**Product brief: autonomous dry vacuum robot for commercial floors**

**Who and why**
- A cleaning contractor runs robots in offices, shops and hotels and repairs them itself.
- Staff push the robot round a route once. It then repeats the route alone, sweeping and vacuuming.
- 3,000 robots a year. Aim: €2,500 each for parts and assembly, without tooling.

**Work**
- At least 400 m² an hour on open floor, overlap included, turns excluded
- 3.6 hours of normal cleaning on one charge, at 195 W average
- Disposable dust bag of at least 5.5 litres; exhaust filtered to H13

**Size and movement**
- At most 520 mm wide, 600 mm long, 800 mm high when working alone, and 48 kg
- Turns on the spot within a 700 mm circle
- Crosses 8 mm sills and climbs 8 % ramps
- Stays put on such a ramp when power is cut

**Surroundings**
- Hard floors and short carpet, indoors, 5 to 40 °C, among the public
- Any touch on the front, even a low one, must stop the drives
- Commercial robot floor-cleaner safety to IEC 63327; static discharge to IEC 61000-4-2, 8 kV by contact

**Must fit**
- The sites' docks: 25.2 V packs, two upward contacts 102 mm apart that meet the robot 17 mm above the floor

**Upkeep**
- A cleaner changes the sweeping brush in five minutes without tools.
- One person lays the robot down for service with at most 100 N of hand force.
- Bag, exhaust filter and battery are changed with the robot standing.

The designer's answer:

**What the floor asks for**

I plan for 43 kg, or 422 N. An 8 % ramp takes 34 N of that, carpet perhaps 17 N and the brush about 15 N. So I need some 66 N of steady thrust, and more for a sill. The other hard limits are the 700 mm turning circle and a bag that must share the footprint with a brush, a battery and a fan.

Drive wheels at the rear would leave the front free for the brush. But with the axle near x = −190 and the nose at 264, the nose alone would sweep a circle of 908 mm. I put two driven wheels near mid-length and steer by their difference in speed. The furthest corners, at the rear, are then about 296 mm from the turning centre, so the robot turns in about 600 mm.

Two swivel castors carry the rear. The centre of gravity lies only about 38 mm behind the drive axle and perhaps 300 mm up, so braking harder than 9.81 × 38/300 = 1.2 m/s² would tip the robot forward. A 70 mm front wheel catches it. Its axle is fixed, so on the floor it would scrub in every turn. I hold it 4 mm clear.

The air path is stacked: a hose leads up to the bag, and from there the air goes down through motor filter and fan to the H13 cassette and the rear outlet. A bag beside the fan would need floor area that the drives and battery already fill. The 5.5 kg battery lies low, under the fan.

**Keeping the wheels down**

I estimate 170 N on each drive wheel. Each sits on an arm that swings 10 degrees, which lets the wheel follow the floor 12 mm down. On level ground the arm rests on its upper stop. The strut spring gives about 10 N/mm × 18.5 mm = 185 N there. Through levers of 49 and 70 mm, and with the arm's own weight, that is 156 N at the wheel.

A trailing arm, with its pivot ahead of the wheel, loses here. Its thrust works against the 14 N of margin on the stop, and the ramp asks for 33 N a wheel, so the robot would jack itself up. With the pivot behind the wheel, forward thrust presses the arm onto its stop.

The ramp needs 33 N × 0.07 m = 2.3 N m a wheel. The bought planetary gear motors give 3 N m rated and 8 N m peak. At an 8 mm sill a 140 mm wheel has a lever of 32.5 mm, so 170 N asks for 5.5 N m. The spring-applied brake holds 0.3 × 25 = 7.5 N m, against 1.2 N m on the ramp.

A wheel straight on the gearbox shaft would be cheaper. Its middle would stand 56 mm from the motor's face, and if one wheel took the whole robot, a 10 mm shaft would see 422 × 56/98 = 241 MPa in every turn. Instead, a separate axle runs in two 6001 bearings in the arm. The outer one then carries 422 × 34/24 = 598 N, well within its static rating of over 2 kN. The arms are die-cast aluminium, bored afterwards. The hubs are glass-filled nylon with rubber tyres.

The motors lie in line with the wheels, with 28 mm between their ends. They rise to 98 mm when the arms are level and the floor plate's underside is at 90, so the plate is folded into a tunnel over them.

**A brush that comes out by hand**

The tufts cover 304 mm. With 30 mm of overlap at 0.49 m/s that gives 0.274 × 0.49 × 3,600 = 483 m² an hour.

A brush motor in line with the brush would reach y = −229, which is already in the skirt's wall. So a 60 W motor stands above the brush and drives it by a toothed belt, 16 to 40 teeth, for 1,200 rpm and 0.45 N m. One steel plate carries motor and spindle, so the ABS housing takes no belt pull.

The brush slips over the spindle's hexagon. Two thumb screws free a strap at the other end; the brush slides 6.5 mm off its 5.5 mm nose and drops out. The belt stays on.

The head pivots 76 mm ahead of the brush axis. It works 3 degrees above its lower stop, free to sink 4 mm and rise 8. Ramped skids run 2 mm above the floor and lift it over sills. A slit rubber blade closes the rear, a notched lip the front.

**Suction on large flat walls**

I allow 0.1 bar. Over the bag chamber's 156 × 204 mm that is 318 N on the lid, so the lid and the chamber's two long walls are ribbed. The fan is a bought 200 W unit on rubber buffers in a closed case. Holes of 8 mm in the chamber's floor keep fingers from the impeller.

**Steel, shells and the price**

At 3,000 a year, injection moulds pay for the large shells: ABS, with PC-ABS for the bumper and foot step, which are struck and stepped on. Progressive dies for some twenty steel pieces would not pay, so I cut the frame by laser and fold it: 3 mm for the floor plate and wheel brackets, 2 mm for most of the upright frame, with pressed-in nuts. The two side covers come from one mould. Gear motors, castors, fan, sensors and hinges are bought.

**Touch, stop and supply**

The bumper slides 5 mm on four pins, against springs that hold 15 N together. A light barrier at each pin trips after 1.2 mm, so a low or one-sided push counts. LiDAR, camera and sonars should act long before that.

The pack holds 25.2 × 28 = 706 Wh. The budget is fan 90, brush 40, wheels 26, brakes 8 and electronics 31: 195 W. The stop button opens two relays in series and lets the brakes fall in, while the computer stays on. The transistors for brake and relay coils get only 3.3 V on their gates. That is little above the 3 V at which some types only begin to conduct, so the boards, whose parts aren't in the model yet, need types specified to switch fully at 2.5 V. With every drive at its peak the motor rail takes 29 A at 24 V, against the relays' 30 A. A low pack gives more current for the same power, so the controller must slow the fan at such peaks; that limit has yet to be set.

Power and drive boards stand on the frame's front wall. Wheel cables come down through grommets in the floor plate and loop to the arms; the brush cable loops to the floating head. Each sensor chain has a surge-suppressor array at its plug, since most of these cables lead to the robot's skin.

**Laying it down, building it up**

The handle is a 16 mm stainless tube that pulls out 344 mm. With a foot on the rear step, tipping starts at 422 × 156/1,058 = 62 N. The load is highest as the robot touches down, with its top end 3.5 degrees low: the hands then carry 422 × 192/940 = 86 N. That bends each leg to 86 × 379/2/227 = 72 MPa. The robot comes to rest on the step's heel and two feet high on its back. Brush, struts and motors then face the mechanic, the last behind a flap with three quarter-turn studs.

Assembly starts with the floor plate: drives, flap, head, nose, step and castors from below. Then come the frame with its boards, the fan, side panels, battery bay and bag chamber. Skirt, bumper and hood are screwed on through the open rear with a long driver. Top, handle, filter, battery and rear door close it. The door's four screws turn with a coin, and the bag lid is held by magnets.

**Against the brief**

- Cleaning rate: met, 483 m² an hour.
- Run time: 3.6 hours by the power budget, to be tested. It uses the whole pack, so an aged pack will miss it. Must an aged pack still last 3.6 hours? That would take a larger and heavier one.
- Bag and exhaust: met, 6.3 litres and an H13 cassette.
- Size: met, 470 × 534 × 722 mm, or about 584 mm long with the foam front that touch calls for. Where that foam turns to the sides it must thin to 25 mm, to stay within 520 mm.
- Mass: met at 43 kg; the harness and the foam front still have to be weighed, with 5 kg in hand.
- Turning circle: met, about 600 mm. With 50 mm of foam the front corners, 284 mm from the turning centre, reach furthest: 2 × 334 = 668 mm.
- Sill: the torque suffices and the lowest latch clears the floor by 10.5 mm. The head's skids rise just 0.3 mm higher than the sill. The tyres' squeeze can use that up, so the head must get more upward float before release. Grip is to be tested, as a standing start needs a friction of 0.52.
- Ramp and holding: met, 2.3 of 3 N m to climb and 1.2 of 7.5 N m to hold.
- Teaching by hand: the gearing can be driven backwards, with the robot switched on. The push force is to be tested.
- Touch: missed in part. The bumper senses one-sided touches, and low ones down to about 44 mm, but it ends 214 mm above the floor. The nose cover below it feels nothing; the skirt and hood above it feel nothing either and rely on LiDAR, camera and sonars. Nor does the robot stop within the bumper's stroke. Even at peak torque, 229 N on 43 kg, it needs at least 22 mm from full speed. Before release, bumper, skirt and hood must get a pressure-sensing foam front that reaches below the bumper's edge, stops the drives and softens the blow: if it gives by 30 of about 50 mm, it takes up the robot's 43 × 0.49²/2 = 5.2 J at about 170 N on average. Contact force and the sensors' view past the foam must be tested with it. The model lacks this front: how it parts where the bumper slides against the skirt, and its openings for LiDAR, camera and sonars, still have to be worked out.
- IEC 63327, 8 kV discharge and 5 to 40 °C: to be tested.
- Dock: contacts met, 102 mm apart at 17 mm. Whether the foam front leaves them within reach must be checked at a site's dock.
- Brush change: no tools; the five minutes are to be tested.
- Laying down: 86 N by estimate, to be tested.
- Standing service: met, through lid and rear door.
- Price: not costed; parts and assembly must be priced against the €2,500 before release. Folded steel, the shared cover mould and bought drives serve it.

One weak spot remains. With the power off the brakes lock the wheels, so a dead robot must be tilted back and rolled on its castors. Can the contractor's staff work with that? If not, the gear motors need brakes with a hand release.

design.py (build123d, millimetres) builds the pieces and their assembly, and ends with product, the parts list, where each made piece names the folder of its shop programs. Its other words: bodies: what moves as one, the first standing still; joins: how the copies of a body hold; joints: a tree, each at 0 in the pose drawn; stops: copies that meet at the end of a range; loops: pins that close a linkage; couples: gears, screws, belts and cables; springs: their two ends; cables: drawn only; order: each copy with the way it comes from, and how far; show: about six seconds of the product at work; bends: pressed aside as the other moves; yearly: how many are made in a year; spec: the ratings, loads, sizes and flows of such a product; drives: what moves each axis. Part 1 of 4:

FILE: design.py
"""Autonomous commercial dry vacuum robot, tipped on its back for brush service.

Pieces are drawn in the robot's own frame: X forward, Y left, Z up, from the floor under the drive axle.
TIPPED lays the whole robot on the heel of its foot step and on the two feet of its rear panel.
"""
import math
from functools import cache

from build123d import *


# ---- Moulded shells
WALL, DRAFT, SEAM = 3, 1, 1  # wall, degrees of draft, gap between two shells
HEIGHT, RIM_Z, RIM_R = 722, 36, 5  # top, underside of the rim, radius of its edge
BACK_X, CROWN_X, CROWN_R = -222, -24, 5000  # rear face; the sides bulge about CROWN_X
TOWER = [(20, 240, 225, BACK_X), (305, 240, 227, BACK_X), (740, 226, 221, -217)]  # z, nose x, half width, rear x
NOSE_SAG, FRONT_R, REAR_R, TOP_R = 42, 75, 52, 22  # bow of the front; radii of the corners and the top edge
SKIRT = [(28, 259, 52, 235, 130), (125, 264, 53, 235, 130), (215, 260, 52, 231.5, 125), (312, 240, 44, 227.5, 90)]  # z, nose x, bow, half width, corner radius
SKIRT_X, SKIRT_TAPER = 31, 2.5  # its rear edge; degrees by which its sides close in
BELT_Z, HOOD_Z, CAP_Z, HOOD_X = 305, 325, 660, 116  # the LiDAR slot lies between the first two; seams of the top cap
SLOPE_FOOT, SLOPE_ANGLE = (232, 540), 31  # the face that carries the screen, from upright
RIM_Y, RIM_BACK_X, REAR_Y = 206, -208, 170  # inner edges of the side panels
RIM_EDGE = [(110, 209), (155, 201), (184, 183), (222, 0)]  # inner edge of the front rim
BUMPER_TOP, BUMPER_ANGLE, BUMPER_GAP, BUMPER_TRAVEL = 215, 50, 4, 5  # its seams run at this angle through the third point of RIM_EDGE
BUMPER_NOTCH = (242, 27)  # x and half width of the notch for the front wheel
ARCH_X, ARCH_Z, ARCH_R = 3, 78, 76  # wheel arch
COVER_W, COVER_Z = 154, 580  # side cover, centred on CROWN_X
LIGHT_X, LIGHT_TOP = 93, 616  # light guide, from here to the hood
GRIP = (-18, 472, 100, 32, 12)  # x, z, length, height, depth of the side grips
SIDE_SONARS = [(-24, 255, 38), (-149, 371, 22)]  # x, z, diameter
WALL_EYE = (6, 248, 10)  # infrared wall sensor
SHOULDER_SONAR = (132, 380, 22)
CORNER_SONAR = (219, 165, 380)  # middle of its face; it looks straight ahead
DROP_FRONT = [(244, 62, 7), (215, 163, 30)]  # x, y and heading of the drop sensors in the bumper
DROP_SIDE = (113, 219, 87)
DROP_L, DROP_W, DROP_PITCH = 27, 12, 36  # window and screws
CAMERA_Z, CAMERA_L, CAMERA_H, CAMERA_X, CAMERA_PITCH = 470, 90, 24, 205, 112
SCREEN_AT, SCREEN_GLASS, SCREEN_BODY = 107, (246, 156, 2), (228, 140, 8)  # way up the slope, 10.1 inch panel
SCREEN_R, SCREEN_TAPE_T, SCREEN_TAPE_OPENING = 8, 1, (230, 146, 2)  # corners of the glass; the frame of tape under it
DOOR_Z, DOOR_TOP = 129, 430  # rear door
FEET_Y, FEET_Z, FEET_D = 130, 570, 24
LID_X, LID_Y, LID_AXIS_X, LID_R, LID_PIN = -121, 149, 78, 11.5, 9  # rear edge, half width, hinge
SHELF_X, SHELF_Y, SHELF_Z = -140, 166, 682  # step in the top cap for handle, power button and socket

# ---- Foot step and nose cover
HEEL_X, HEEL_Y, STEP_SHOULDER_X, STEP_TOP = -270, 112, -238, 122
STEP_FRONT_X, STEP_Z, STEP_CREASE_X, HEEL_ANGLE = -151, 34, -177, 40
STEP_WELLS = [(-164, y) for y in (-32, 32)]
STEP_POSTS = [(-214, y) for y in (-40, 40)]
TREAD_POSTS = [(-246, y) for y in (-100, 0, 100)]
PAD_FROM, PAD_L, PAD_W, PAD_T = 58, 58, 216, 2  # heel pad, along the slope from the crease
NOSE_Z, NOSE_TOP, NOSE_BACK_X, NOSE_Y, NOSE_SEAT = 26, 37, 155, 182, 32
NOSE_POCKET, NOSE_GAP = (178, 51, 38, 30), (162, 30)  # x, y, length, width; rear edge and half width of the wheel's opening
NOSE_SCREWS = [(x, s * y) for x, y in ((183, 53), (204, 84)) for s in (1, -1)]
CONTACT_X, CONTACT_Y, CONTACT_W, CONTACT_Z = 169, 51, 20, 17
TAB_X, TAB_W, TAB_T, TAB_TOP = 175.5, 6.3, 0.8, 44  # each contact ends in a DIN 46244 blade terminal 6.3 x 0.8
TILT = 3.5  # degrees by which the tipped robot's top end hangs down


# ---- Screw holes; the sheet is too thin to tap, so nuts are pressed into it
CLEAR, CLINCH = {3: 3.4, 4: 4.5, 5: 5.5, 6: 6.6}, {3: 4.2, 4: 5.4, 5: 6.4, 6: 8.7}
PILOT, SMALL_PILOT, DRIVER_HOLE = 3.3, 2.3, 10  # for tapping screws 4.2 and 2.9; lets a screw and its driver pass

# ---- Steel frame
THIN, SHEET, THICK = 1.5, 2, 3
BASE_Z, BASE_Y = 90, 206
BASE_TOP = BASE_Z + THICK
TUNNEL = (-46, 43, 112)  # middles of its walls, underside of its roof
FRAME_Y, FRAME_BACK_X, FRAME_FRONT_X, FRONT_TOP = 186, -196, 178, 545  # outer faces
TAIL_X, TAIL_Y = -229, 148  # middle of the riser and half width of the tail that carries the tread
WING_Y = 228  # two ears of the base plate back the skirt's wings
BASE_EDGE = [(HEEL_X + 6, HEEL_Y - 4, 6), (STEP_SHOULDER_X - 3, TAIL_Y, 6), (-205, TAIL_Y, 15), (-205, BASE_Y, 30), (-76, BASE_Y, 4), (-76, FRAME_Y, 3), (82, FRAME_Y, 3),
             (82, WING_Y, 4), (108, WING_Y, 6), (130, BASE_Y, 6), (165, BASE_Y, 20), (215, 150, 20), (226, 60, 20)]
FAN_DECK_Z, TOP_DECK_Z, RAIL_TOP, GUIDE_Z = 252, 706, SHELF_Z - WALL, 609  # upper faces of the decks and the handle's rail, underside of its guide
FAN_DECK_X, TOP_DECK_X, RAIL_X, GUIDE_X = (-188, 82), (-135, 95), (-150, -118), (-190, -158)
FOOT_TABS, FOOT_SCREWS = [(-176, -82), (88, 155)], [(x, 197) for x in (-166, -96, 102, 140)]
FRONT_SCREWS = [(164, z) for z in (150, 340, 500)]  # x, z in the frame's sides
FAN_DECK_SCREWS = [(x, FAN_DECK_Z - 13) for x in (-140, 50)]
TOP_DECK_SCREWS = [(x, TOP_DECK_Z - 13) for x in (-110, 70)]
RAIL_SCREWS, GUIDE_SCREWS = ([(x0 + 7, top - 13), (x1 - 7, top - 13)] for (x0, x1), top in ((RAIL_X, RAIL_TOP), (GUIDE_X, GUIDE_Z + SHEET)))
SIDE_WINDOWS = [(-135, -22, 132, 215), (22, 140, 132, 215), (-168, 55, 270, 398), (-135, 80, 425, 595)]
FRONT_WINDOWS = [(-120, 120, 262, 325), (-26, 26, 362, 520), (-116, -46, 112, 232)]
PANEL_POSTS = [(-155, 150), (0, 190), (-155, 420), (75, 350), (-155, 560), (72, 640)]  # x, z
COVER_POSTS = [(CROWN_X + s * 50, 620) for s in (1, -1)]
LIGHT_POSTS = [(104, z) for z in (345, 598)]
SKIRT_POSTS = [(s * 165.5, z) for s in (1, -1) for z in (271, 290)]  # y, z
LUG_SCREW, LUG_T = (161, 191), 1.6  # x, y; a lug ties each of the skirt's wings to the base plate
HOOD_POSTS = [(s * 160, z) for s in (1, -1) for z in (350, 528)]
BUMPER_POSTS, BUMPER_BUSH = [(s * 138, z) for s in (1, -1) for z in (130, 200)], (9.5, 6.6, 12)  # hole, bore, flange; the play lets the bumper cock
REAR_SCREWS = [(s * 157, z) for s in (1, -1) for z in (456, 596)]
CAP_SCREWS = [(x, s * 167) for s in (1, -1) for x in (-85, 35)]  # x, y
SHELF_SCREWS = [(-165, y) for y in (-45, 45)]
BASE_GROMMETS, GROMMET_HOLE = [(-80, 45), (-80, -45), (162, 45), (162, -45), (-155, -170)], 20

# ---- Wheels and suspension
WHEEL_D, WHEEL_RIM_D, WHEEL_Y, WHEEL_W, TYRE_BORE, TYRE_LIP = 140, 108, 189, 34, 122, 3  # WHEEL_Y: inner face
TREAD_BLOCKS, TREAD_DEPTH = 30, 4
PIVOT_X, PIVOT_Z, PIVOT_D, PIVOT_END_D, ARM_L = -66, WHEEL_D / 2, 12, 10, 70  # leading arms
BUSH_OVERSIZE, BUSH_PLAY = 0.08, 0.06  # a pivot bush in its seat, and on the shaft once it is pressed in
DROOP = 10  # degrees by which a free wheel hangs down, 12 mm; the robot rides with both arms level on their upper stops, 170 N on each, so no thrust can fold them
AXLE_X, AXLE_Z = PIVOT_X + ARM_L * math.cos(math.radians(DROOP)), PIVOT_Z - ARM_L * math.sin(math.radians(DROOP))
ARM_Y, ARM_WEB, ARM_T, ARM_BOSS_Y, BARREL_D = 150, 4, 9.5, (128, 161.8), 35  # motor face, web, beams, ends of the pivot boss
WHEEL_BEARING, BEARING_YS, SPACER_L = (12, 17.1, 28, 8), (168, 192), 16  # 6001: bore, inner ring, outside, width
AXLE_Y, AXLE_FLATS, HUB_Y, HUB_SEAT_Y = 153, 9, 200.2, 215
MOTOR_D, MOTOR_L, MOTOR_PCD, MOTOR_SHAFT, KEY_W = 56, 136, 46, 10, 3
BRACKET_Y, BRACKET_TABS = 166, [(-96, -54), (50, 70)]  # outer face of the wheel brackets
BRACKET_SCREWS = [(x, 177.5) for x in (-86, -64, 60)]
STRUT_Y, STRUT_Z, STRUT_BACK_X, STRUT_FRONT_X = 176.5, 22, -79, 6
BACK_SEAT, FRONT_SEAT = 8.5, 22.5  # from the strut's pins to its spring
STRUT_L, LEVER_Y, LEVER_PIN = STRUT_FRONT_X - STRUT_BACK_X, (148, ARM_BOSS_Y[1]), (6, 35)
LIFT_SWITCH, SWITCH, SWITCH_PITCH = (37.5, 50), (28, 16, 8), 18  # x, z; the arm's flag covers it when the wheel hangs free
CASTOR_X, CASTOR_Y, CASTOR_D, CASTOR_W, CASTOR_TRAIL = -166, 124, 70, 24, 24
CASTOR_PLATE, CASTOR_HOLES, CASTOR_T = (70, 58), (54, 44), 2.5
FRONT_WHEEL_X, FRONT_WHEEL_D, FRONT_WHEEL_W, FRONT_PIN, FORK_Y = 200, 70, 24, 8, 13
FRONT_WHEEL_Z = FRONT_WHEEL_D / 2 + 4  # clear of a level floor: it only climbs sills and stops the robot from tipping forward
FORK_SCREWS = [(FRONT_WHEEL_X + dx, 30) for dx in (-9, 9)]
REAR_DROP, REAR_DROP_SCREWS = (-110, -191, 45), [(x, -175) for x in (-131, -111)]

# ---- Bottom flap
FLAP_Z, FLAP_FRONT_X, FLAP_BEND_X, FLAP_BACK_X, FLAP_RISE = 16.5, 71, -68, -95, 8
FLAP_Y, FLAP_EAR_Y, FLAP_BAND_Y, FLAP_OVAL = 162, 175, 146, (-45, 54, 30)  # x, length, width of the finger hole
LATCHES, LATCH_PIN_L, LATCH_HANDS = [(63, y) for y in (-153, 0, 153)], 10, (-1, 1, 1)  # the way each turns to open
FLAP_BUFFERS, FLAP_BUFFER = [(49, s * 166.5) for s in (1, -1)], (8, 12.2)  # diameter, height; the shut flap squeezes them against the wheel brackets
HINGE_YS, HINGE_W, HINGE_PITCH, HINGE_X, HINGE_HOLES, FLAP_OPEN = (-108, 0, 108), 34, 18, -99.5, 15, 98
BELLY_FRONT_X, BELLY_BACK_X = 48, -96  # rear faces of the two cross walls
BELLY_FRONT_SCREWS, BELLY_BACK_SCREWS = ([(x, y) for y in (-125, -45, 45, 125)] for x in (62, -108))

# ---- Brush head
BRUSH_X, BRUSH_Z, BRUSH_D, BRUSH_Y, CORE_D, CORE_BORE = 114, 26.5, 64, 155, 35, 30
BRUSH_ROWS, BRUSH_BAYS, BRUSH_TWIST = 4, (0, 92), 0.8  # the blade's cord guards stand in the bays; degrees a mm
BRUSH_BEARING, JOURNAL_D, BRUSH_SLIDE = (8, 12.5, 22, 7), 10, 6.5  # 608 at the idle end; the brush slides so far to the left to leave its spindle
HEAD_Z, HEAD_TOP, HEAD_W, HEAD_Y, PARTITION_Y = 20.5, 69, 76, 199, 164.2
HEAD_PIVOT_X, HEAD_PIVOT_Z, HEAD_PIVOT_HOLE, HEAD_ARM_Y = 190, 46, 5.1, 120
HEAD_FLOAT, HEAD_RIDE = 9, 3  # degrees; on a level floor the head rides on its bristles, free to sink 4 mm and to rise 8
BLADE_GAP, LIP_GAP, SKID_GAP = 0.5, 1, 2  # over that floor; 1700 mm2 stay open all round, and 26 litres a second enter at 15 m/s
HANGER_SCREWS = [(HEAD_PIVOT_X + dx, 101) for dx in (-7, 7)]
HEAD_SPRING_Y, STRAP_Y, STRAP_PITCH = 60, 193.8, 48
FUNNEL, FUNNEL_TOP, SPIGOT_TOP = (28.5, 54), 96, 122  # half axes of its mouth in the roof
CAP_Y, CAP_D, CAP_NECK = 178.5, 30, 12
SMALL_TEETH, LARGE_TEETH, BELT_TEETH, BELT_PITCH, BELT_W, BELT_C = 16, 40, 75, 3, 9, 69.55  # HTD 3M
BRUSH_MOTOR_Y, BRUSH_MOTOR_D, BRUSH_MOTOR_L, BRUSH_MOTOR_PCD = -161, 42, 66, 32  # the housing's right end
DRIVE_SCREWS = [(BRUSH_X + s * x, z) for x, z in ((28, 32), (22, 57)) for s in (1, -1)]  # x, z
SPINDLE_D, SPINDLE_HEX, SPINDLE_NOSE = 8, 12, 5.5
UNIT_PILOT, UNIT_FLANGE, UNIT_PCD, UNIT_T, UNIT_L = 22, 40, 32, 3, 11  # the spindle's bearing housing
BLADE_Y, BLADE_TIP_X, BLADE_SLITS, SEAL_YS = 158, 96, 23, (-158, 162.5)  # blade and lip reach from skid to skid
LIP_NOTCH, LIP_NOTCH_YS = (12, 5), (-125, -46, 46, 125)  # they let coarse dirt in
BLADE_T, BLADE_SQUEEZE, STRIP_H, STRIP_T, STRIP_YS = 1.5, 0.3, 8, 1, (-135, -45, 45, 135)  # the blade's back and the strip that holds it

# ---- Air path
HOSE_BORE, CUFF_WALL, HOSE_D, HOSE_Z, INLET_Z, ELBOW_R = 38, 1.6, 44, (SPIGOT_TOP - 25, 618), 650, 26
HOSE_CLIP_ZS, HOSE_CLIP_W, WORM_R = (SPIGOT_TOP - 11, HOSE_Z[1] - 17), 9, HOSE_BORE / 2 + CUFF_WALL + 4.6
CHAMBER_X, CHAMBER, CHAMBER_Z, CHAMBER_TOP, TUB_R, TUB_DRAFT = -19, (156, 204), 425, 716.5, 18, 0.6  # middle, floor size, underside, rim
CHAMBER_SCREWS = [(CHAMBER_X + dx, s * 116) for dx in (-35, 25) for s in (1, -1)]
CHAMBER_RIB_X, CHAMBER_RIB_Y, CHAMBER_RIB_ZS, GRILLE_D = 92, 83, (460, 500, 540, 580, 615, 690), 8  # reach of the ribs from its middle; no finger passes the grille
BAG, FILTER_T, PLENUM, CASE_WALL = (132, 184, 260), 12, 8, 2.5  # the bag takes 6.3 litres; ribs keep the filter off the floor
FAN_D, FAN_TOP, FAN_PCD, BUFFER = 130, 418, 76, 15
HEPA, HEPA_GAP = (44, 136, 116), 4  # depth, width, height; room for its seal
HEPA_X, HEPA_Z = CHAMBER_X - CHAMBER[0] / 2, 335  # its seat and middle

# ---- Battery, electronics and handle
BATTERY, BATTERY_X, BATTERY_Z = (250, 170, 108), 40, 135  # size, front face, underside
BAY_SCREWS, SOCKET_X, SOCKET_Z, SOCKET_PITCH = [(x, s * 113) for x in (-150, 20) for s in (1, -1)], 47, 180, 64
DOOR_SCREWS = [(s * y, z) for y, z in ((155, HEPA_Z), (104, BATTERY_Z + BATTERY[2] / 2)) for s in (1, -1)]  # beside the filter, and beside the battery
POWER_BOARD, DRIVE_BOARD, BOARD_T, BOARD_R, BOARD_GAP, BOARD_EDGE = (130, 150), (130, 150), 1.6, 3, 8, 5
POWER_BOARD_AT, DRIVE_BOARD_AT = (102, 440), (-102, 440)  # y, z on the frame's front
COMPUTER, COMPUTER_AT, COMPUTER_HOLES = (88, 110, 32), (76, 172), (70, 90)
LIDAR_X, LIDAR_Z, LIDAR_PITCH, LIDAR_SCREWS = 204, 248, 36, [(y, 226) for y in (-16, 16)]
RFID_Z, RFID_PITCH, IMU_PITCH = 150, 70, 36
LED_AT, LED_L = (104, 472), 230  # x, z
BARRIER_SLOT, BARRIER_BASE = 13, 20  # a fork light barrier straddles each bumper pin's head; from there to its screws
FUSE_AT, FUSE_PITCH = (-160, 130), 42  # on the fan deck, behind the rear door
HANDLE_X, HANDLE_Y, HANDLE_D, HANDLE_WALL, HANDLE_R, DETENT_Z = -174, 95, 16, 1.5, 32, 645
HANDLE_BUSH, COLLAR_L = (20, 16.8, 24), 12  # hole, bore, flange; the play takes up the bent tube's errors
DETENT_PIN, DETENT_HOLE, DETENT_STROKE, DETENT_KNOB = 4, 5, 5, 16  # the holes' play takes up the frame's errors at both end stops
RAIL_EAR_Y = 168
RAIL_EAR_SCREWS = [(s * (RAIL_EAR_Y - 11), DETENT_Z) for s in (1, -1)]  # y, z in the frame's rear flanges
HANDLE_TRAVEL = GUIDE_Z - 1 - COLLAR_L - FAN_DECK_Z
STOP_AT, STOP_HOLE = (-152, 160), 22.5  # y, and the way up the hood's slope
BUTTON_AT, SOCKET_AT = (-168, -126), (-172, -151)
MAGNETS = [(-108, y) for y in (-132, 132)]


# ======== Helpers
X, Y, Z = Vector(1, 0, 0), Vector(0, 1, 0), Vector(0, 0, 1)
ON = (Align.CENTER, Align.CENTER, Align.MIN)
SIDES = (1, -1)
sin, cos, tan = (lambda a, f=f: f(math.radians(a)) for f in (math.sin, math.cos, math.tan))


def facing(point, way, x=None):
    """The place at a point whose z points that way."""
    return Location(Plane(point, x_dir=x, z_dir=way))


def span(x0, x1, y0, y1, z0, z1):
    """A block between two faces on each axis."""
    return Solid.make_box(abs(x1 - x0), abs(y1 - y0), abs(z1 - z0), Plane((min(x0, x1), min(y0, y1), min(z0, z1))))


def rod(point, way, d, length, draft=0):
    """A cylinder from a point; with draft it widens on its way."""
    plane = Plane(point, z_dir=way)
    return Solid.make_cone(d / 2, d / 2 + length * tan(draft), length, plane) if draft else Solid.make_cylinder(d / 2, length, plane)


def outline(points, plane=Plane.XY):
    """A polygon; a third number rounds that corner."""
    with BuildSketch(plane) as sketch:
        Polygon(*[p[:2] for p in points], align=None)
        for x, y, r in (p for p in points if len(p) == 3):
            fillet(sketch.vertices().sort_by_distance((x, y))[0], r)
    return sketch.sketch


def across(axis, at):
    """The plane square to X (its points are y, z), Y (x, z) or Z (x, y), and the way of that axis."""
    return {"X": (Plane.YZ.offset(at), X), "Y": (Plane.XZ.offset(-at), Y), "Z": (Plane.XY.offset(at), Z)}[axis]


def prism(points, axis, start, end):
    """An outline drawn out along an axis."""
    plane, way = across(axis, start)
    return Solid.extrude(outline(points, plane).face(), way * (end - start))


def folded(points, t, axis, start, end):
    """Sheet whose middle runs through the points, bent to an inner radius of one thickness."""
    plane, way = across(axis, start)
    with BuildSketch(plane) as section:
        with BuildLine():
            FilletPolyline(*points, radius=1.5 * t)
        trace(line_width=t)
    return Solid.extrude(section.sketch.face(), way * (end - start))


def bores(points, way, d, reach=4):
    """Holes through a thin wall."""
    return [rod(Vector(p) - way * reach, way, d, 2 * reach) for p in points]


def window(axis, at, u0, u1, v0, v1, r):
    """An opening with round corners in a thin wall."""
    return prism([(u0, v0, r), (u1, v0, r), (u1, v1, r), (u0, v1, r)], axis, at - 4, at + 4)


def revolved(points):
    """A body turned about Z from its half section, given as radius and height."""
    return Solid.revolve(outline(points, Plane.XZ).face(), 360, Axis.Z)


def both(points):
    """Points x, y on the left, and the same on the right."""
    return [(x, s * y) for s in SIDES for x, y in points]


def corners(middle, length, width):
    return [(middle[0] + a * length / 2, middle[1] + b * width / 2) for a in SIDES for b in SIDES]


def ring_of(middle, d, count, start):
    return [(middle[0] + d / 2 * cos(start + 360 * k / count), middle[1] + d / 2 * sin(start + 360 * k / count)) for k in range(count)]


def mirrored(points):
    """A half outline on +Y, completed."""
    return [*points, *[(p[0], -p[1], *p[2:]) for p in points[::-1] if p[1]]]


def drafted(place, length, width, r, height, draft=DRAFT):
    """A rounded block on a place, which widens with its height."""
    grow = height * tan(draft)
    with BuildPart() as block:
        for z, g in ((0, 0), (height, grow)):
            with BuildSketch(Plane(place).offset(z)):
                RectangleRounded(length + 2 * g, width + 2 * g, r + g) if r else Rectangle(length + 2 * g, width + 2 * g)
        loft(ruled=True)
    return block.solid()


def boss(tip, way):
    """A cored screw boss from its tip into the wall behind it."""
    return rod(tip, way, 8, 75, 0.5).cut(rod(tip, way, PILOT + 0.1, 37.5, -0.55))


def hit(body, start, way):
    """Where a line from a point first meets a body, and the body's normal there."""
    return min(body.find_intersection_points(Axis(start, way)), key=lambda h: (h[0] - Vector(start)).length)


# ======== The skin: each body takes d, how far inside the outer face it lies
def tower_plan(z, nose, half, back, d):
    side = lambda x: half - d - (x - CROWN_X) ** 2 / (2 * CROWN_R)
    front, rear = nose - NOSE_SAG - 0.7 * d, back + d
    with BuildSketch(Plane.XY.offset(z)) as plan:
        with BuildLine():
            ThreePointArc((front, -side(front)), (nose - d, 0), (front, side(front)))
            for s in SIDES:
                ThreePointArc((front, s * side(front)), (CROWN_X, s * (half - d)), (rear, s * side(rear)))
            Line((rear, side(rear)), (rear, -side(rear)))
        make_face()
        fillet(plan.vertices().group_by(Axis.X)[-1], FRONT_R - d)
        fillet(plan.vertices().group_by(Axis.X)[0], REAR_R - d)
    return plan.sketch.face()


@cache
def tower(d):
    return Solid.make_loft([tower_plan(*row, d).outer_wire() for row in TOWER], ruled=True)


def rounded_trim(body, trim, r):
    """What lies of a body inside a trim, with the edges rounded where the two meet."""
    with BuildPart() as part:
        add(body)
        add(trim, mode=Mode.INTERSECT)
        lies_on = lambda shape, edge: shape.shell().distance_to(edge @ 0.5) < 0.01
        fillet([e for e in part.edges() if lies_on(body, e) and lies_on(trim, e)], r)
    return part.solid()


def heel_z(x, d=0):
    """Height of the slope on which the robot is tipped."""
    return STEP_Z + (STEP_CREASE_X - x) * tan(HEEL_ANGLE) + d / cos(HEEL_ANGLE)


@cache
def upper_body(d):
    slope_x = lambda z: SLOPE_FOOT[0] - (z - SLOPE_FOOT[1]) * tan(SLOPE_ANGLE) - d / cos(SLOPE_ANGLE)
    return rounded_trim(tower(d), prism([(-300, 0), (slope_x(400), 0), (slope_x(400), 400), (slope_x(HEIGHT - d), HEIGHT - d, 45 - d), (-300, HEIGHT - d)], "Y", -300, 300), TOP_R - d)


@cache
def lower_body(d):
    def profile(y):
        rise = (y - RIM_Y) * tan(DRAFT)
        crease = STEP_CREASE_X - (RIM_Z + d - heel_z(STEP_CREASE_X, d)) / tan(HEEL_ANGLE)
        return outline([(-300, heel_z(-300, d) + rise), (crease, RIM_Z + d + rise, 25 - d), (300, RIM_Z + d + rise), (300, 800), (-300, 800)], Plane.XZ.offset(-y)).wire()

    return rounded_trim(tower(d), Solid.make_loft([profile(-260), profile(260)], ruled=True), RIM_R - d)


def rim_z(x):
    """The underside of the front rim rises toward the nose by its draft."""
    return RIM_Z + (x - SKIRT_X) * tan(DRAFT * 0.7)


def skirt_plan(z, nose, bow, half, corner, d):
    side = lambda x: half - d - (x - SKIRT_X) * tan(SKIRT_TAPER)
    front = nose - bow - 0.7 * d
    with BuildSketch(Plane.XY.offset(z)) as plan:
        with BuildLine():
            ThreePointArc((front, -side(front)), (nose - d, 0), (front, side(front)))
            Polyline((front, side(front)), (-d, side(-d)), (-d, -side(-d)), (front, -side(front)))
        make_face()
        fillet(plan.vertices().group_by(Axis.X)[-1], corner - d)
    return plan.sketch.face()


@cache
def skirt_body(d):
    rows = Solid.make_loft([skirt_plan(*row, d).outer_wire() for row in SKIRT])
    top = lambda x: BELT_Z - d - (x - SKIRT_X) * tan(DRAFT * 0.7)
    trim = prism([(15, rim_z(15) + d), (300, rim_z(300) + d), (300, top(300)), (15, top(15))], "Y", -300, 300)
    with BuildPart() as body:
        add(rows)
        add(trim, mode=Mode.INTERSECT)
        fillet([e for e in body.faces().sort_by(Axis.Z)[0].edges() if e.center().X > 20], RIM_R - d)
    return body.solid()


@cache
def hood_body(d):
    floor = lambda x: HOOD_Z + d + (x - HOOD_X) * tan(DRAFT)
    with BuildPart() as body:
        add(upper_body(d))
        add(prism([(60 - d, floor(60 - d)), (300, floor(300)), (300, 800), (60 - d, 800)], "Y", -300, 300), mode=Mode.INTERSECT)
    return body.solid()


def rim_opening(inset, z0, z1):
    """The opening inside the front rim."""
    (ax, ay), (bx, by), (cx, cy), (nose, _) = [(x - inset, y and y - inset) for x, y in RIM_EDGE]
    with BuildPart() as opening:
        with BuildSketch(Plane.XY.offset(z0)):
            with BuildLine():
                ThreePointArc((cx, -cy), (nose, 0), (cx, cy))
                for s in SIDES:
                    ThreePointArc((cx, s * cy), (bx, s * by), (ax, s * ay))
                Polyline((ax, ay), (-60, ay + 3), (-60, -ay - 3), (ax, -ay))
            make_face()
        extrude(amount=z1 - z0)
    return opening.solid()


def bumper_zone(gap):
    """All that lies between the bumper's two slanted seams and under its top edge."""
    x, y = RIM_EDGE[2][0] + gap / 2 / sin(BUMPER_ANGLE), RIM_EDGE[2][1]
    return prism(mirrored([(x - y / tan(BUMPER_ANGLE), 0), (x + 100 / tan(BUMPER_ANGLE), y + 100), (400, y + 100)]), "Z", -50, BUMPER_TOP - gap / 4)


def arch():
    return prism([(ARCH_X - ARCH_R, -50), (ARCH_X + ARCH_R, -50), (ARCH_X + ARCH_R, ARCH_Z + ARCH_R, ARCH_R - 1), (ARCH_X - ARCH_R, ARCH_Z + ARCH_R, ARCH_R - 1)], "Y", -300, 300)


def drop_places(spots):
    """Drop sensors stand on the inner face of the rim."""
    return [Pos(x, s * y, rim_z(x) + WALL) * Rot(0, -DRAFT * 0.7, 0) * Rot(0, 0, 90 + s * heading) for x, y, heading in spots for s in SIDES]


def drop_windows(spots):
    with BuildPart() as windows:
        with Locations(*[place * Pos(0, 0, -2) for place in drop_places(spots)]):
            Box(DROP_L, DROP_W, 4.4)
            with GridLocations(DROP_PITCH, 0, 2, 1):
                Cylinder(1.7, 4.4)
    return windows.part


def grip_scoop(d):
    x, z, length, height, depth = GRIP
    floor = hit(tower(0), (x, 300, z), -Y)[0].Y - depth
    return drafted(facing((x, floor - d, z), Y, X), length - 12 + 1.2 * d, height - 12 + 1.2 * d, 9 + 0.6 * d, 30, 25)


def side_opening():
    """The opening inside the rim of the side panels."""
    return prism([(100, 0), (100, RIM_Y), (RIM_BACK_X, RIM_Y, 36), (RIM_BACK_X, 0)], "Z", -50, 86)


@cache
def make_side_panel_left():
    cover_x0, cover_x1 = (CROWN_X - s * (COVER_W + SEAM) / 2 for s in SIDES)
    top, front, light = CAP_Z - SEAM / 2, HOOD_X - SEAM / 2, LIGHT_X - SEAM / 2
    with BuildPart() as room:
        add(lower_body(WALL))
        add(grip_scoop(WALL), mode=Mode.SUBTRACT)
        add([boss((x, FRAME_Y, z), Y) for x, z in PANEL_POSTS], mode=Mode.SUBTRACT)
        for z, x0, x1 in ((170, -190, 22), (290, -190, 22), (410, -140, 84), (540, -190, 84)):  # ribs
            add(drafted(facing(((x0 + x1) / 2, 211, z), Y, X), x1 - x0, 1.3, 0, 20), mode=Mode.SUBTRACT)
    with BuildPart() as panel:
        add(lower_body(0))
        add(prism([(-300, 0), (SKIRT_X - SEAM, 0), (SKIRT_X - SEAM, BELT_Z + SEAM), (front, BELT_Z + SEAM), (front, HOOD_Z), (light, HOOD_Z), (light, LIGHT_TOP), (front, LIGHT_TOP), (front, top),
                   (cover_x1, top), (cover_x1, COVER_Z - SEAM / 2, 6), (cover_x0, COVER_Z - SEAM / 2, 6), (cover_x0, top), (-300, top)], "Y", REAR_Y, 300), mode=Mode.INTERSECT)
        add([room.part, grip_scoop(0), arch(), side_opening()], mode=Mode.SUBTRACT)
        add([rod((x, 200, z), Y, d, 50) for x, z, d in (*SIDE_SONARS, WALL_EYE)], mode=Mode.SUBTRACT)
    return panel.part


def mirrored_piece(left):
    with BuildPart() as right:
        add(mirror(left, about=Plane.XZ, mode=Mode.PRIVATE))
    return right.part


def make_side_panel_right():
    return mirrored_piece(make_side_panel_left())


def side_strip(edge, posts):
    """A piece of the tower's left wall, on bosses that reach the frame."""
    with BuildPart() as room:
        add(tower(WALL))
        add([boss((x, FRAME_Y, z), Y) for x, z in posts], mode=Mode.SUBTRACT)
    with BuildPart() as strip:
        add(tower(0))
        add(prism(edge, "Y", REAR_Y, 300), mode=Mode.INTERSECT)
        add(room.part, mode=Mode.SUBTRACT)
    return strip.part


def make_side_cover():
    x0, x1 = (CROWN_X - s * (COVER_W - SEAM) / 2 for s in SIDES)
    return side_strip([(x0, COVER_Z + SEAM / 2, 5), (x1, COVER_Z + SEAM / 2, 5), (x1, CAP_Z - SEAM / 2), (x0, CAP_Z - SEAM / 2)], COVER_POSTS)


@cache
def make_light_guide_left():
    x0, x1, z0, z1 = LIGHT_X, HOOD_X - SEAM / 2, HOOD_Z + SEAM / 2, LIGHT_TOP - SEAM / 2
    return side_strip([(x0, z0), (x1, z0), (x1, z1), (x0, z1)], LIGHT_POSTS)


def make_light_guide_right():
    return mirrored_piece(make_light_guide_left())


def frame_notch(z0, z1):
    """What the flanges above and below the LiDAR slot leave free for frame, light and LiDAR."""
    return prism(mirrored([(-60, FRAME_Y + 10), (FRAME_FRONT_X + 1, FRAME_Y + 2), (FRAME_FRONT_X + 1, 31), (231, 30, 28)]), "Z", z0, z1)


def skirt_lugs():
    """Each lies under the base plate; its slot is open to the rear."""
    (x, y), z = LUG_SCREW, BASE_Z - LUG_T / 2 - 0.2
    with BuildPart() as lugs:
        add([drafted(facing((x - 8, s * (y + 23), z), X, Y), 60, LUG_T, 0, 60, 0.5) for s in SIDES])
        with BuildSketch(Plane.XY.offset(z)):
            with Locations(*both([(x - 5, y)])):
                SlotCenterToCenter(10, CLEAR[4])
        extrude(amount=LUG_T, both=True, mode=Mode.SUBTRACT)
    return lugs.part


def make_skirt():
    with BuildPart() as room:
        add(skirt_body(WALL))
        add([boss((FRAME_FRONT_X, y, z), X) for y, z in SKIRT_POSTS], mode=Mode.SUBTRACT)
        add(skirt_lugs(), mode=Mode.SUBTRACT)
    with BuildPart() as skirt:
        add(skirt_body(0))
        split(bisect_by=Plane.YZ.offset(SKIRT_X))
        add([room.part, arch(), bumper_zone(-BUMPER_GAP), rim_opening(0, 0, 60), frame_notch(295, 320), drop_windows([DROP_SIDE])], mode=Mode.SUBTRACT)
    return skirt.part


BUMPER_BOSS_X = FRAME_FRONT_X + 1 + BUMPER_TRAVEL  # the bosses stop on the flanges of the guide bushes
BUMPER_SEAT_X = FRAME_FRONT_X + 24  # the springs bear on ribs of the bosses


def bumper_notch():
    x, y = BUMPER_NOTCH
    return prism(mirrored([(200, y + 1), (x, y, 6)]), "Z", 0, 60)


def make_bumper():
    with BuildPart() as room:
        add(skirt_body(WALL))
        for y, z in BUMPER_POSTS:
            add([drafted(facing((BUMPER_SEAT_X, y, z), X, way), 17, 1.4, 0, 60, 0.5) for way in (Y, Z)], mode=Mode.SUBTRACT)
            add(rod((BUMPER_BOSS_X, y, z), X, 11, 75, 0.5), mode=Mode.SUBTRACT)
        add([rod((BUMPER_BOSS_X - 1, y, z), X, 6.1, 80, -0.55) & skirt_body(WALL + 0.1) for y, z in BUMPER_POSTS])  # cored for heat-set inserts
    with BuildPart() as bumper:
        add(skirt_body(0))
        add(bumper_zone(BUMPER_GAP), mode=Mode.INTERSECT)
        add([room.part, rim_opening(0, 0, 60), bumper_notch(), drop_windows(DROP_FRONT)], mode=Mode.SUBTRACT)
    return bumper.part


SCREEN_PLACE = facing((SLOPE_FOOT[0] - SCREEN_AT * sin(SLOPE_ANGLE), 0, SLOPE_FOOT[1] + SCREEN_AT * cos(SLOPE_ANGLE)), (cos(SLOPE_ANGLE), 0, sin(SLOPE_ANGLE)), Y)
GLASS_PLACE = SCREEN_PLACE * Pos(0, 0, SCREEN_TAPE_T)
STOP_PLACE = SCREEN_PLACE * Pos(STOP_AT[0], STOP_AT[1] - SCREEN_AT)


@cache
def hood_moulding():
    width, height, _ = SCREEN_BODY
    middle, reach = SCREEN_PLACE.position.Z, height / 2 * cos(SLOPE_ANGLE)
    with BuildPart() as room:
        add(hood_body(WALL))
        add([boss((FRAME_FRONT_X, y, z), X) for y, z in HOOD_POSTS], mode=Mode.SUBTRACT)
        add([boss((CAMERA_X, s * CAMERA_PITCH / 2, CAMERA_Z), X) for s in SIDES], mode=Mode.SUBTRACT)
    with BuildPart() as hood:
        add(hood_body(0))
        split(bisect_by=Plane.YZ.offset(HOOD_X + SEAM / 2))
        add([room.part, frame_notch(315, 335)], mode=Mode.SUBTRACT)
        add(span(100, 300, -width / 2 - 0.5, width / 2 + 0.5, middle - reach - 2.5, middle + reach + 0.5), mode=Mode.SUBTRACT)  # screen
        with BuildSketch(Plane.YZ.offset(CAMERA_X)):  # camera
            with Locations((0, CAMERA_Z)):
                SlotOverall(CAMERA_L + 1, CAMERA_H + 1)
        extrude(amount=60, mode=Mode.SUBTRACT)
        x, z, d = SHOULDER_SONAR
        add(rod((x, -300, z), Y, d, 600), mode=Mode.SUBTRACT)
        add([rod((CORNER_SONAR[0] - 25, s * CORNER_SONAR[1], CORNER_SONAR[2]), X, d, 40) for s in SIDES], mode=Mode.SUBTRACT)
    return hood.part


def make_hood():
    with BuildPart() as hood:
        add(hood_moulding())
        with Locations(STOP_PLACE):  # stop button
            Cylinder(STOP_HOLE / 2, 10, mode=Mode.SUBTRACT)
    return hood.part


LID_AXIS_Z = HEIGHT - LID_R


def shelf_room(d):
    return drafted(Pos((SHELF_X - 300) / 2, 0, SHELF_Z - d), SHELF_X + 300 + 2 * d, 2 * (SHELF_Y + d), 14 + d, 60)


def lid_opening(d):
    x0, x1 = LID_X - SEAM, LID_AXIS_X + LID_R + SEAM
    return drafted(Pos((x0 + x1) / 2, 0, TOP_DECK_Z), x1 - x0 + 2 * d, 2 * (LID_Y + SEAM + d), 3 + d, 30, DRAFT / 2)


def lid_pin_notches():
    return [span(LID_AXIS_X - LID_PIN / 2 - 0.2, LID_AXIS_X + LID_PIN / 2 + 0.2, s * (LID_Y - 2), s * (LID_Y + 9), TOP_DECK_Z - 5, LID_AXIS_Z + LID_PIN / 2 + 0.3) for s in SIDES]


def lid_scoop(d):
    """It leads the fingers from the shelf under the lid's edge."""
    return drafted(Pos((SHELF_X + LID_X) / 2, 0, TOP_DECK_Z + WALL - d), LID_X - SHELF_X + 4, 60 + 2 * d, 0, 20, 10)


def lid_rests(z0, z1):
    return [span(x - 9, x + 9, math.copysign(LID_Y - 5, y), math.copysign(LID_Y + SEAM + 1, y), z0, z1) for x, y in CAP_SCREWS]


def cap_wells(grow):
    return [rod((x, y, TOP_DECK_Z + 2.5 - grow), Z, 9 + 2 * grow, 20, DRAFT) for x, y in CAP_SCREWS]


def make_top_cap():
    """Its top, with the lid's opening, the screw wells and the shelf"""
    with BuildPart() as room:
        add(upper_body(WALL))
        add([shelf_room(WALL), lid_opening(WALL), lid_scoop(WALL), *cap_wells(2.5)], mode=Mode.SUBTRACT)
    with BuildPart() as cap:
        add(upper_body(0))
        add(span(-300, HOOD_X - SEAM / 2, -300, 300, CAP_Z + SEAM / 2, 800), mode=Mode.INTERSECT)
        add([room.part, shelf_room(0), lid_opening(0), lid_scoop(0), *cap_wells(0), *lid_pin_notches()], mode=Mode.SUBTRACT)
        add(lid_rests(LID_AXIS_Z - WALL, LID_AXIS_Z))
        add(bores([(x, y, SHELF_Z) for x, y in SHELF_SCREWS] + [(x, y, TOP_DECK_Z) for x, y in CAP_SCREWS], Z, CLEAR[4]), mode=Mode.SUBTRACT)
        holes = [(HANDLE_X, s * HANDLE_Y, 26) for s in SIDES] + [(*BUTTON_AT, 16.2), (*SOCKET_AT, 12.2)]
        add([rod((x, y, SHELF_Z - 5), Z, d, 10) for x, y, d in holes], mode=Mode.SUBTRACT)
    return cap.part


def lid_body(d):
    x0, x1 = LID_X + d, LID_AXIS_X + LID_R - d
    with BuildPart() as body:
        add(drafted(Pos((x0 + x1) / 2 + 5, 0, LID_AXIS_Z - d), x1 - x0 + 10, 2 * (LID_Y - d), 4 - d, 20, -DRAFT))
        add(prism([(-200, 600), (x1, 600), (x1, HEIGHT - d, LID_R - d), (-200, HEIGHT - d)], "Y", -200, 200), mode=Mode.INTERSECT)
    return body.solid()


def lid_notch():
    """A fingertip goes under the edge here."""
    return span(LID_X - 1, LID_X + WALL + 1, -30, 30, LID_AXIS_Z - 1, HEIGHT - WALL - 1)


def pin_slots():
    """They core the hinge pins from above."""
    return [span(LID_AXIS_X - 1.5, LID_AXIS_X + 1.5, s * (LID_Y + 0.1), s * (LID_Y + 7.2), LID_AXIS_Z - 1.5, HEIGHT) for s in SIDES]


def make_lid():
    with BuildPart() as lid:
        add(lid_body(0))
        add(lid_body(WALL), mode=Mode.SUBTRACT)
        add([rod((LID_AXIS_X, s * (LID_Y - WALL + 0.2), LID_AXIS_Z), Y * s, LID_PIN, 10) for s in SIDES])  # hinge pins
        add([drafted(Pos(CHAMBER_X, y, LID_AXIS_Z + 1), CHAMBER[0] - 3, 1.4, 0, LID_R - WALL) for y in (-60, -20, 20, 60)])  # ribs against the suction; their ends back the chamber's rim
        add([rod((x, y, TOP_DECK_Z + 0.3), Z, 14, HEIGHT - WALL - TOP_DECK_Z + 0.5, DRAFT) for x, y in MAGNETS])
        add([rod((x, y, TOP_DECK_Z), Z, 10.1, 3.3) for x, y in MAGNETS], mode=Mode.SUBTRACT)
        add([rod((x, y, TOP_DECK_Z), Z, 8.5, HEIGHT - WALL - TOP_DECK_Z, -DRAFT) for x, y in MAGNETS], mode=Mode.SUBTRACT)
        add([lid_notch(), *pin_slots()], mode=Mode.SUBTRACT)
    return lid.part


def screw_wells(spots, d, grow):
    """Wells from the rear face down to the frame's flanges."""
    return [rod((FRAME_BACK_X - 2.5 + grow, y, z), -X, d + 2 * grow, 40, DRAFT) for y, z in spots]


FEET_X = HEEL_X + (FEET_Z + FEET_D / 2 - STEP_TOP) * tan(TILT)


def feet(d):
    return [rod((FEET_X + d, s * FEET_Y, FEET_Z), X, FEET_D - 2 * d, 24.5, 10) for s in SIDES]


def rear_sheet(z0, z1, spots, well, ribs):
    """A piece of the tower's rear wall with its screw wells and ribs."""
    with BuildPart() as room:
        add(tower(WALL))
        add(screw_wells(spots, well, 2.5), mode=Mode.SUBTRACT)
        add(ribs, mode=Mode.SUBTRACT)
    with BuildPart() as sheet:
        add(tower(0))
        add(span(-300, 0, SEAM - REAR_Y, REAR_Y - SEAM, z0, z1), mode=Mode.INTERSECT)
        add([room.part, *screw_wells(spots, well, 0)], mode=Mode.SUBTRACT)
        add([rod((FRAME_BACK_X + 1, y, z), -X, 4.5, 10) for y, z in spots], mode=Mode.SUBTRACT)
    return sheet.part


def make_rear_panel():
    ribs = [drafted(facing((-206, 0, z), -X, Y), 280, 1.3, 0, 20) for z in (480, 535, 630)]
    with BuildPart() as panel:
        add(rear_sheet(DOOR_TOP + SEAM / 2, CAP_Z - SEAM / 2, REAR_SCREWS, 10, ribs))
        add(feet(0))
        add(feet(WALL), mode=Mode.SUBTRACT)
        add(rod((BACK_X - 5, HANDLE_Y, DETENT_Z), X, DETENT_KNOB + 2, 15), mode=Mode.SUBTRACT)  # the handle's lock
    return panel.part


def make_rear_door():
    """Holds battery and HEPA filter in; ribs lead their loads to its screws"""
    width, height = HEPA[1] - 6, HEPA[2] - 6
    mouth = facing((HEPA_X - HEPA_GAP - HEPA[0], 0, HEPA_Z), -X, Y)
    duct = drafted(mouth, width, height, 6, 95, 0.55).cut(drafted(mouth, width - 2.2, height - 2.2, 4.9, 95, -0.55))
    (filter_y, _), _, (battery_y, battery_z), _ = DOOR_SCREWS
    ribs = [drafted(facing((BATTERY_X - BATTERY[0] - 0.2, 0, battery_z + dz), -X, Y), 2 * battery_y, 1.5, 0, 20) for dz in (-9, 0, 9)]
    ribs += [drafted(facing((FRAME_BACK_X - 4, s * (filter_y + width / 2) / 2, HEPA_Z + dz), -X, Y), filter_y - width / 2, 1.3, 0, 30, 0.5) for s in SIDES for dz in (-7, 7)]
    with BuildPart() as door:
        add(rear_sheet(DOOR_Z, DOOR_TOP - SEAM / 2, DOOR_SCREWS, 20, [duct, *ribs]))
        with BuildSketch(Plane.YZ.offset(-230)):  # outlet slots
            with Locations((0, HEPA_Z)), GridLocations(58, 10, 2, 9):
                SlotOverall(52, 5)
        extrude(amount=15, mode=Mode.SUBTRACT)
    return door.part


def castor_room(d):
    """What a rear castor sweeps, with a margin."""
    with BuildPart() as room:
        with BuildSketch(Plane.XZ):
            with BuildLine():
                bulge = ThreePointArc((64 + d, STEP_Z - 2), (60 + d, 51 + d / 3), (48.5 + d, 69 + d / 2))
                Polyline(bulge @ 1, (47.5 + d, 130), (0, 130), (0, 20), (64.5 + d, 20), bulge @ 0)
            make_face()
        revolve(axis=Axis.Z, revolution_arc=360)
    return [Pos(CASTOR_X, s * CASTOR_Y) * Rot(0, 0, s * 40) * room.solid() for s in SIDES]


def step_wells(grow):
    return [rod((x, y, BASE_Z - 2.5 + grow), -Z, 8.2 + 2 * grow, 70, 0.5) for x, y in STEP_WELLS]


@cache
def step_body(d):
    def plan(z):
        g = d + (STEP_TOP - z) * tan(DRAFT)
        return outline(mirrored([(STEP_FRONT_X - g, REAR_Y - SEAM - g), (STEP_SHOULDER_X + 0.6 * g, REAR_Y - SEAM - g, 12 - d), (HEEL_X + g, HEEL_Y - 0.3 * g, 12 - d)]), Plane.XY.offset(z)).wire()

    crease = STEP_CREASE_X + d * tan(HEEL_ANGLE / 2)
    with BuildPart() as body:
        add(Solid.make_loft([plan(20), plan(STEP_TOP + d)], ruled=True))
        add(prism([(-100, STEP_Z + d), (crease, STEP_Z + d, 8 - d), (-300, heel_z(-300, d)), (-300, 200), (-100, 200)], "Y", -200, 200), mode=Mode.INTERSECT)
        add(castor_room(d), mode=Mode.SUBTRACT)
    return max(body.solids(), key=lambda s: s.volume)


def step_trims():
    """Where the step gives way to base plate and side panels."""
    edge = lambda z: [(RIM_BACK_X - 1, BASE_Z), (0, BASE_Z), (0, z), (RIM_BACK_X - 1 - abs(z - BASE_Z) * tan(DRAFT), z)]
    tail = span(TAIL_X, 0, -TAIL_Y - 10, TAIL_Y + 10, BASE_Z, 200)
    return [prism(edge(200), "Y", -200, 200), tail, *[prism(edge(0), "Y", s * CASTOR_Y, s * 200) for s in SIDES]]


def make_foot_step():
    with BuildPart() as room:
        add(step_body(WALL))
        add(step_wells(2.5), mode=Mode.SUBTRACT)
        add([boss((x, y, BASE_Z), -Z) for x, y in STEP_POSTS], mode=Mode.SUBTRACT)
        add([boss((x, y, STEP_TOP - THICK), -Z) for x, y in TREAD_POSTS], mode=Mode.SUBTRACT)
        add([drafted(Pos(-215, y, BASE_Z) * Rot(180, 0, 0), 60, 1.4, 0, 50, 0.5) for y in (-58, -15, 15, 58)], mode=Mode.SUBTRACT)  # ribs under the base plate
    with BuildPart() as step:
        add(step_body(0))
        add([room.part, *step_wells(0), *step_trims()], mode=Mode.SUBTRACT)
        add([rod((x, y, BASE_Z - 5), Z, 4.5, 6) for x, y in STEP_WELLS], mode=Mode.SUBTRACT)
    return step.part


PAD_PLACE = facing((STEP_CREASE_X - (PAD_FROM + PAD_L / 2) * cos(HEEL_ANGLE), 0, STEP_Z + (PAD_FROM + PAD_L / 2) * sin(HEEL_ANGLE)), (-sin(HEEL_ANGLE), 0, -cos(HEEL_ANGLE)), Y)


def make_heel_pad():
    with BuildPart() as pad:
        with BuildSketch():
            RectangleRounded(PAD_W, PAD_L, 3)
        extrude(amount=PAD_T)
    return pad.part


def nose_pockets(d):
    x, y, length, width = NOSE_POCKET
    down = lambda px, py: facing((px, py, NOSE_SEAT + d), -Z, X)
    return [drafted(down(x, s * y), length - 2 + 2 * d, width + 2 * d, 3 + d, 12, 3) for s in SIDES] + [drafted(down(px + 9, py), 32 + 2 * d, 16 + 2 * d, 7 + d, 12, 3) for px, py in NOSE_SCREWS[2:]]


@cache
def nose_body(d):
    (corner_x, _), (nose, _) = RIM_EDGE[2:]

    def plan(z):
        g = d + (NOSE_TOP - z) * tan(2 * DRAFT)
        with BuildSketch(Plane.XY.offset(z)) as sketch:
            with BuildLine():
                bow = ThreePointArc((corner_x - 1 - 0.6 * g, g - NOSE_Y), (nose - 1 - g, 0), (corner_x - 1 - 0.6 * g, NOSE_Y - g))
                Polyline(bow @ 1, (NOSE_BACK_X + g, NOSE_Y - g), (NOSE_BACK_X + g, g - NOSE_Y), bow @ 0)
            make_face()
            fillet(sketch.vertices(), 8 - d)
        return sketch.sketch.wire()

    with BuildPart() as body:
        add(Solid.make_loft([plan(NOSE_Z + d), plan(NOSE_TOP + d)], ruled=True))
        fillet(body.edges().group_by(Axis.Z)[0], 4.5 - d)
    return body.solid()

def make_nose_cover():
    with BuildPart() as room:
        add(nose_body(WALL))
        add(nose_pockets(WALL), mode=Mode.SUBTRACT)
    with BuildPart() as cover:
        add(nose_body(0))
        add([room.part, *nose_pockets(0)], mode=Mode.SUBTRACT)
        add(drafted(Pos(NOSE_GAP[0] + 50, 0, NOSE_Z - 1), 100, 2 * NOSE_GAP[1], 8, 20, -DRAFT), mode=Mode.SUBTRACT)
        add([rod((x, y, NOSE_Z), Z, 4.5, 20) for x, y in NOSE_SCREWS], mode=Mode.SUBTRACT)
        add([rod((CONTACT_X, s * CONTACT_Y, NOSE_Z), Z, 3.4, 20) for s in SIDES], mode=Mode.SUBTRACT)
        with Locations(*[(TAB_X, s * CONTACT_Y, NOSE_SEAT) for s in SIDES]):  # the terminals pass here, and key the contacts
            Box(TAB_T + 1.2, TAB_W + 0.3, 8, mode=Mode.SUBTRACT)
    return cover.part


# ======== The steel frame
FAN_MOUNTS = ring_of((CHAMBER_X, 0), FAN_PCD, 3, 0)
FUSE_SCREWS = [(FUSE_AT[0] + s * FUSE_PITCH / 2, FUSE_AT[1]) for s in SIDES]
CASTOR_SCREWS = both(corners((CASTOR_X, CASTOR_Y), *CASTOR_HOLES))
BOARD_SCREWS = [p for at, size in ((POWER_BOARD_AT, POWER_BOARD), (DRIVE_BOARD_AT, DRIVE_BOARD)) for p in corners(at, size[0] - 2 * BOARD_EDGE, size[1] - 2 * BOARD_EDGE)]
HINGE_Z = FLAP_Z + THIN / 2 + (FLAP_BEND_X - HINGE_X) * tan(FLAP_RISE) - THIN / cos(FLAP_RISE)
HINGE_PLACES = [Pos(HINGE_X, y, HINGE_Z) for y in HINGE_YS]


def make_base_plate():
    rear, front, roof = TUNNEL
    low, high, shelf = BASE_Z + THICK / 2, roof + THICK / 2, STEP_TOP - THICK / 2
    drilled = lambda points, d: bores([(x, y, low) for x, y in points], Z, d)
    with BuildPart() as plate:
        add(folded([(HEEL_X, shelf), (TAIL_X, shelf), (TAIL_X, low), (rear, low), (rear, high), (front, high), (front, low), (240, low)], THICK, "Y", -WING_Y, WING_Y))  # the wheel motors rise into the tunnel
        add(prism(mirrored(BASE_EDGE), "Z", BASE_Z, STEP_TOP + THICK), mode=Mode.INTERSECT)
        add(prism([(BRUSH_X + x, y, 5) for x, y in ((-32, -88), (40, -88), (40, -168), (24, -185), (-14, -185), (-32, -168))], "Z", BASE_Z, BASE_TOP), mode=Mode.SUBTRACT)  # brush motor and belt
        add(window("Z", low, BRUSH_X - 28, BRUSH_X + 36, -47, 47, 20), mode=Mode.SUBTRACT)  # funnel
        add(drilled(BASE_GROMMETS, GROMMET_HOLE), mode=Mode.SUBTRACT)
        add(drilled(CASTOR_SCREWS, CLINCH[6]) + drilled(both(FOOT_SCREWS + BRACKET_SCREWS + FORK_SCREWS + HANGER_SCREWS), CLINCH[5]), mode=Mode.SUBTRACT)
        add(drilled(STEP_WELLS + NOSE_SCREWS + BELLY_BACK_SCREWS + both([(BRUSH_X, HEAD_SPRING_Y), LUG_SCREW]), CLINCH[4]) + drilled(REAR_DROP_SCREWS, CLINCH[3]), mode=Mode.SUBTRACT)
        add(drilled(BELLY_FRONT_SCREWS + STEP_POSTS, CLEAR[4]) + bores([(x, y, shelf) for x, y in TREAD_POSTS], Z, CLEAR[4]), mode=Mode.SUBTRACT)
        add(bores([(0, s * IMU_PITCH / 2, high) for s in SIDES], Z, 3), mode=Mode.SUBTRACT)
    return plate.part


@cache
def make_frame_side_left():
    y, foot, top = FRAME_Y - SHEET / 2, BASE_TOP + 2 * SHEET, TOP_DECK_Z - SHEET
    back, front, step = FRAME_BACK_X + SHEET / 2, FRAME_FRONT_X - 2 * SHEET, TOP_DECK_X[0]
    with BuildPart() as side:
        add(folded([(back, 146), (back, y), (front, y)], SHEET, "Z", foot, top))
        add(prism([(-200, foot), (TUNNEL[0] - 6, foot), (TUNNEL[0] - 6, TUNNEL[2] + 6, 4), (TUNNEL[1] + 6, TUNNEL[2] + 6, 4), (TUNNEL[1] + 6, foot), (front, foot, 3), (front, FRONT_TOP + 10, 10),
                   (TOP_DECK_X[1], top, 6), (step, top, 4), (step, RAIL_TOP, 3), (-200, RAIL_TOP)], "Y", 0, 200), mode=Mode.INTERSECT)
        add([folded([(y, foot + 10), (y, BASE_TOP + SHEET / 2), (BASE_Y, BASE_TOP + SHEET / 2)], SHEET, "X", *tab) for tab in FOOT_TABS])
        add(span(FRAME_BACK_X, FRAME_BACK_X + SHEET, 154, 178, BASE_TOP, foot + 1))  # backs the base plate beside the castor
        add(span(-200, -190, 140, 154, BASE_TOP, foot + 5), mode=Mode.SUBTRACT)
        add([window("Y", y, *size, 15) for size in SIDE_WINDOWS], mode=Mode.SUBTRACT)
        add(bores([(x, y, z) for x, z in FRONT_SCREWS + FAN_DECK_SCREWS + TOP_DECK_SCREWS + RAIL_SCREWS + GUIDE_SCREWS + PANEL_POSTS + COVER_POSTS + LIGHT_POSTS], Y, CLEAR[4]), mode=Mode.SUBTRACT)
        add(bores([(px, py, BASE_TOP) for px, py in FOOT_SCREWS], Z, CLEAR[5]), mode=Mode.SUBTRACT)
        add(bores([(back, py, z) for py, z in REAR_SCREWS + DOOR_SCREWS[:2]], X, CLINCH[4]), mode=Mode.SUBTRACT)
        add(bores([(back, *RAIL_EAR_SCREWS[0])], X, CLEAR[4]), mode=Mode.SUBTRACT)
        add(bores([(back, py, z) for py, z in SKIRT_POSTS + HOOD_POSTS if py > 0], X, DRIVER_HOLE), mode=Mode.SUBTRACT)  # a long driver reaches the skirt's and hood's screws
        add(bores([(BRUSH_X - WORM_R, y, HOSE_CLIP_ZS[0] + HOSE_CLIP_W / 2)], Y, DRIVER_HOLE + 4), mode=Mode.SUBTRACT)  # and the lower hose clip
    return side.part


def make_frame_side_right():
    return mirrored_piece(make_frame_side_left())


def make_frame_front():
    x, y = FRAME_FRONT_X - SHEET / 2, FRAME_Y - 1.5 * SHEET
    drilled = lambda points, d: bores([(x, py, z) for py, z in points], X, d)
    with BuildPart() as front:
        add(folded([(x - 25, -y), (x, -y), (x, y), (x - 25, y)], SHEET, "Z", BASE_TOP + 2 * SHEET, FRONT_TOP))
        add(span(FRAME_FRONT_X - SHEET, FRAME_FRONT_X, -80, 80, BASE_TOP, BASE_TOP + 3 * SHEET))  # backs the base plate behind the front wheel
        add([window("X", x, *size, 12) for size in FRONT_WINDOWS], mode=Mode.SUBTRACT)
        add(drilled(SKIRT_POSTS + HOOD_POSTS + corners(COMPUTER_AT, *COMPUTER_HOLES), CLEAR[4]) + drilled(BUMPER_POSTS, BUMPER_BUSH[0]), mode=Mode.SUBTRACT)
        add(drilled(BOARD_SCREWS, CLINCH[3]) + drilled(LIDAR_SCREWS + [(0, RFID_Z + s * RFID_PITCH / 2) for s in SIDES], CLINCH[4]), mode=Mode.SUBTRACT)
        add(drilled([(py + math.copysign(BARRIER_BASE, py), z + s * SWITCH_PITCH / 2) for py, z in BUMPER_POSTS for s in SIDES], CLEAR[3]), mode=Mode.SUBTRACT)
        add(bores([(px, s * y, z) for px, z in FRONT_SCREWS for s in SIDES], Y, CLINCH[4]), mode=Mode.SUBTRACT)
    return front.part


def deck(top, ends, screws):
    """A plate between the frame's sides, with a flange down along each."""
    y, z = FRAME_Y - 1.5 * SHEET, top - SHEET / 2
    return folded([(-y, z - 23), (-y, z), (y, z), (y, z - 23)], SHEET, "X", *ends).cut(*bores([(x, s * y, pz) for x, pz in screws for s in SIDES], Y, CLINCH[4]))


def make_fan_deck():
    with BuildPart() as plate:
        add(deck(FAN_DECK_Z, FAN_DECK_X, FAN_DECK_SCREWS))
        add(bores([(x, y, FAN_DECK_Z) for x, y in FAN_MOUNTS + BAY_SCREWS], Z, CLEAR[4]), mode=Mode.SUBTRACT)
        add(bores([(x, y, FAN_DECK_Z) for x, y in FUSE_SCREWS], Z, CLINCH[4]), mode=Mode.SUBTRACT)
    return plate.part


def make_top_deck():
    rear, half = CHAMBER_X - CHAMBER_RIB_X - 2, CHAMBER[1] / 2 + 4.5
    with BuildPart() as plate:
        add(deck(TOP_DECK_Z, TOP_DECK_X, TOP_DECK_SCREWS))
        add(prism(mirrored([(rear, half, TUB_R), (LID_AXIS_X - 15, half, 3), (LID_AXIS_X - 15, LID_Y + 1.3, 1), (120, LID_Y + 1.3)]), "Z", TOP_DECK_Z - 4, HEIGHT), mode=Mode.SUBTRACT)
        add(bores([(x, y, TOP_DECK_Z) for x, y in CHAMBER_SCREWS + CAP_SCREWS], Z, CLINCH[4]), mode=Mode.SUBTRACT)
    return plate.part


def handle_holes(z):
    return bores([(HANDLE_X, s * HANDLE_Y, z) for s in SIDES], Z, HANDLE_BUSH[0])
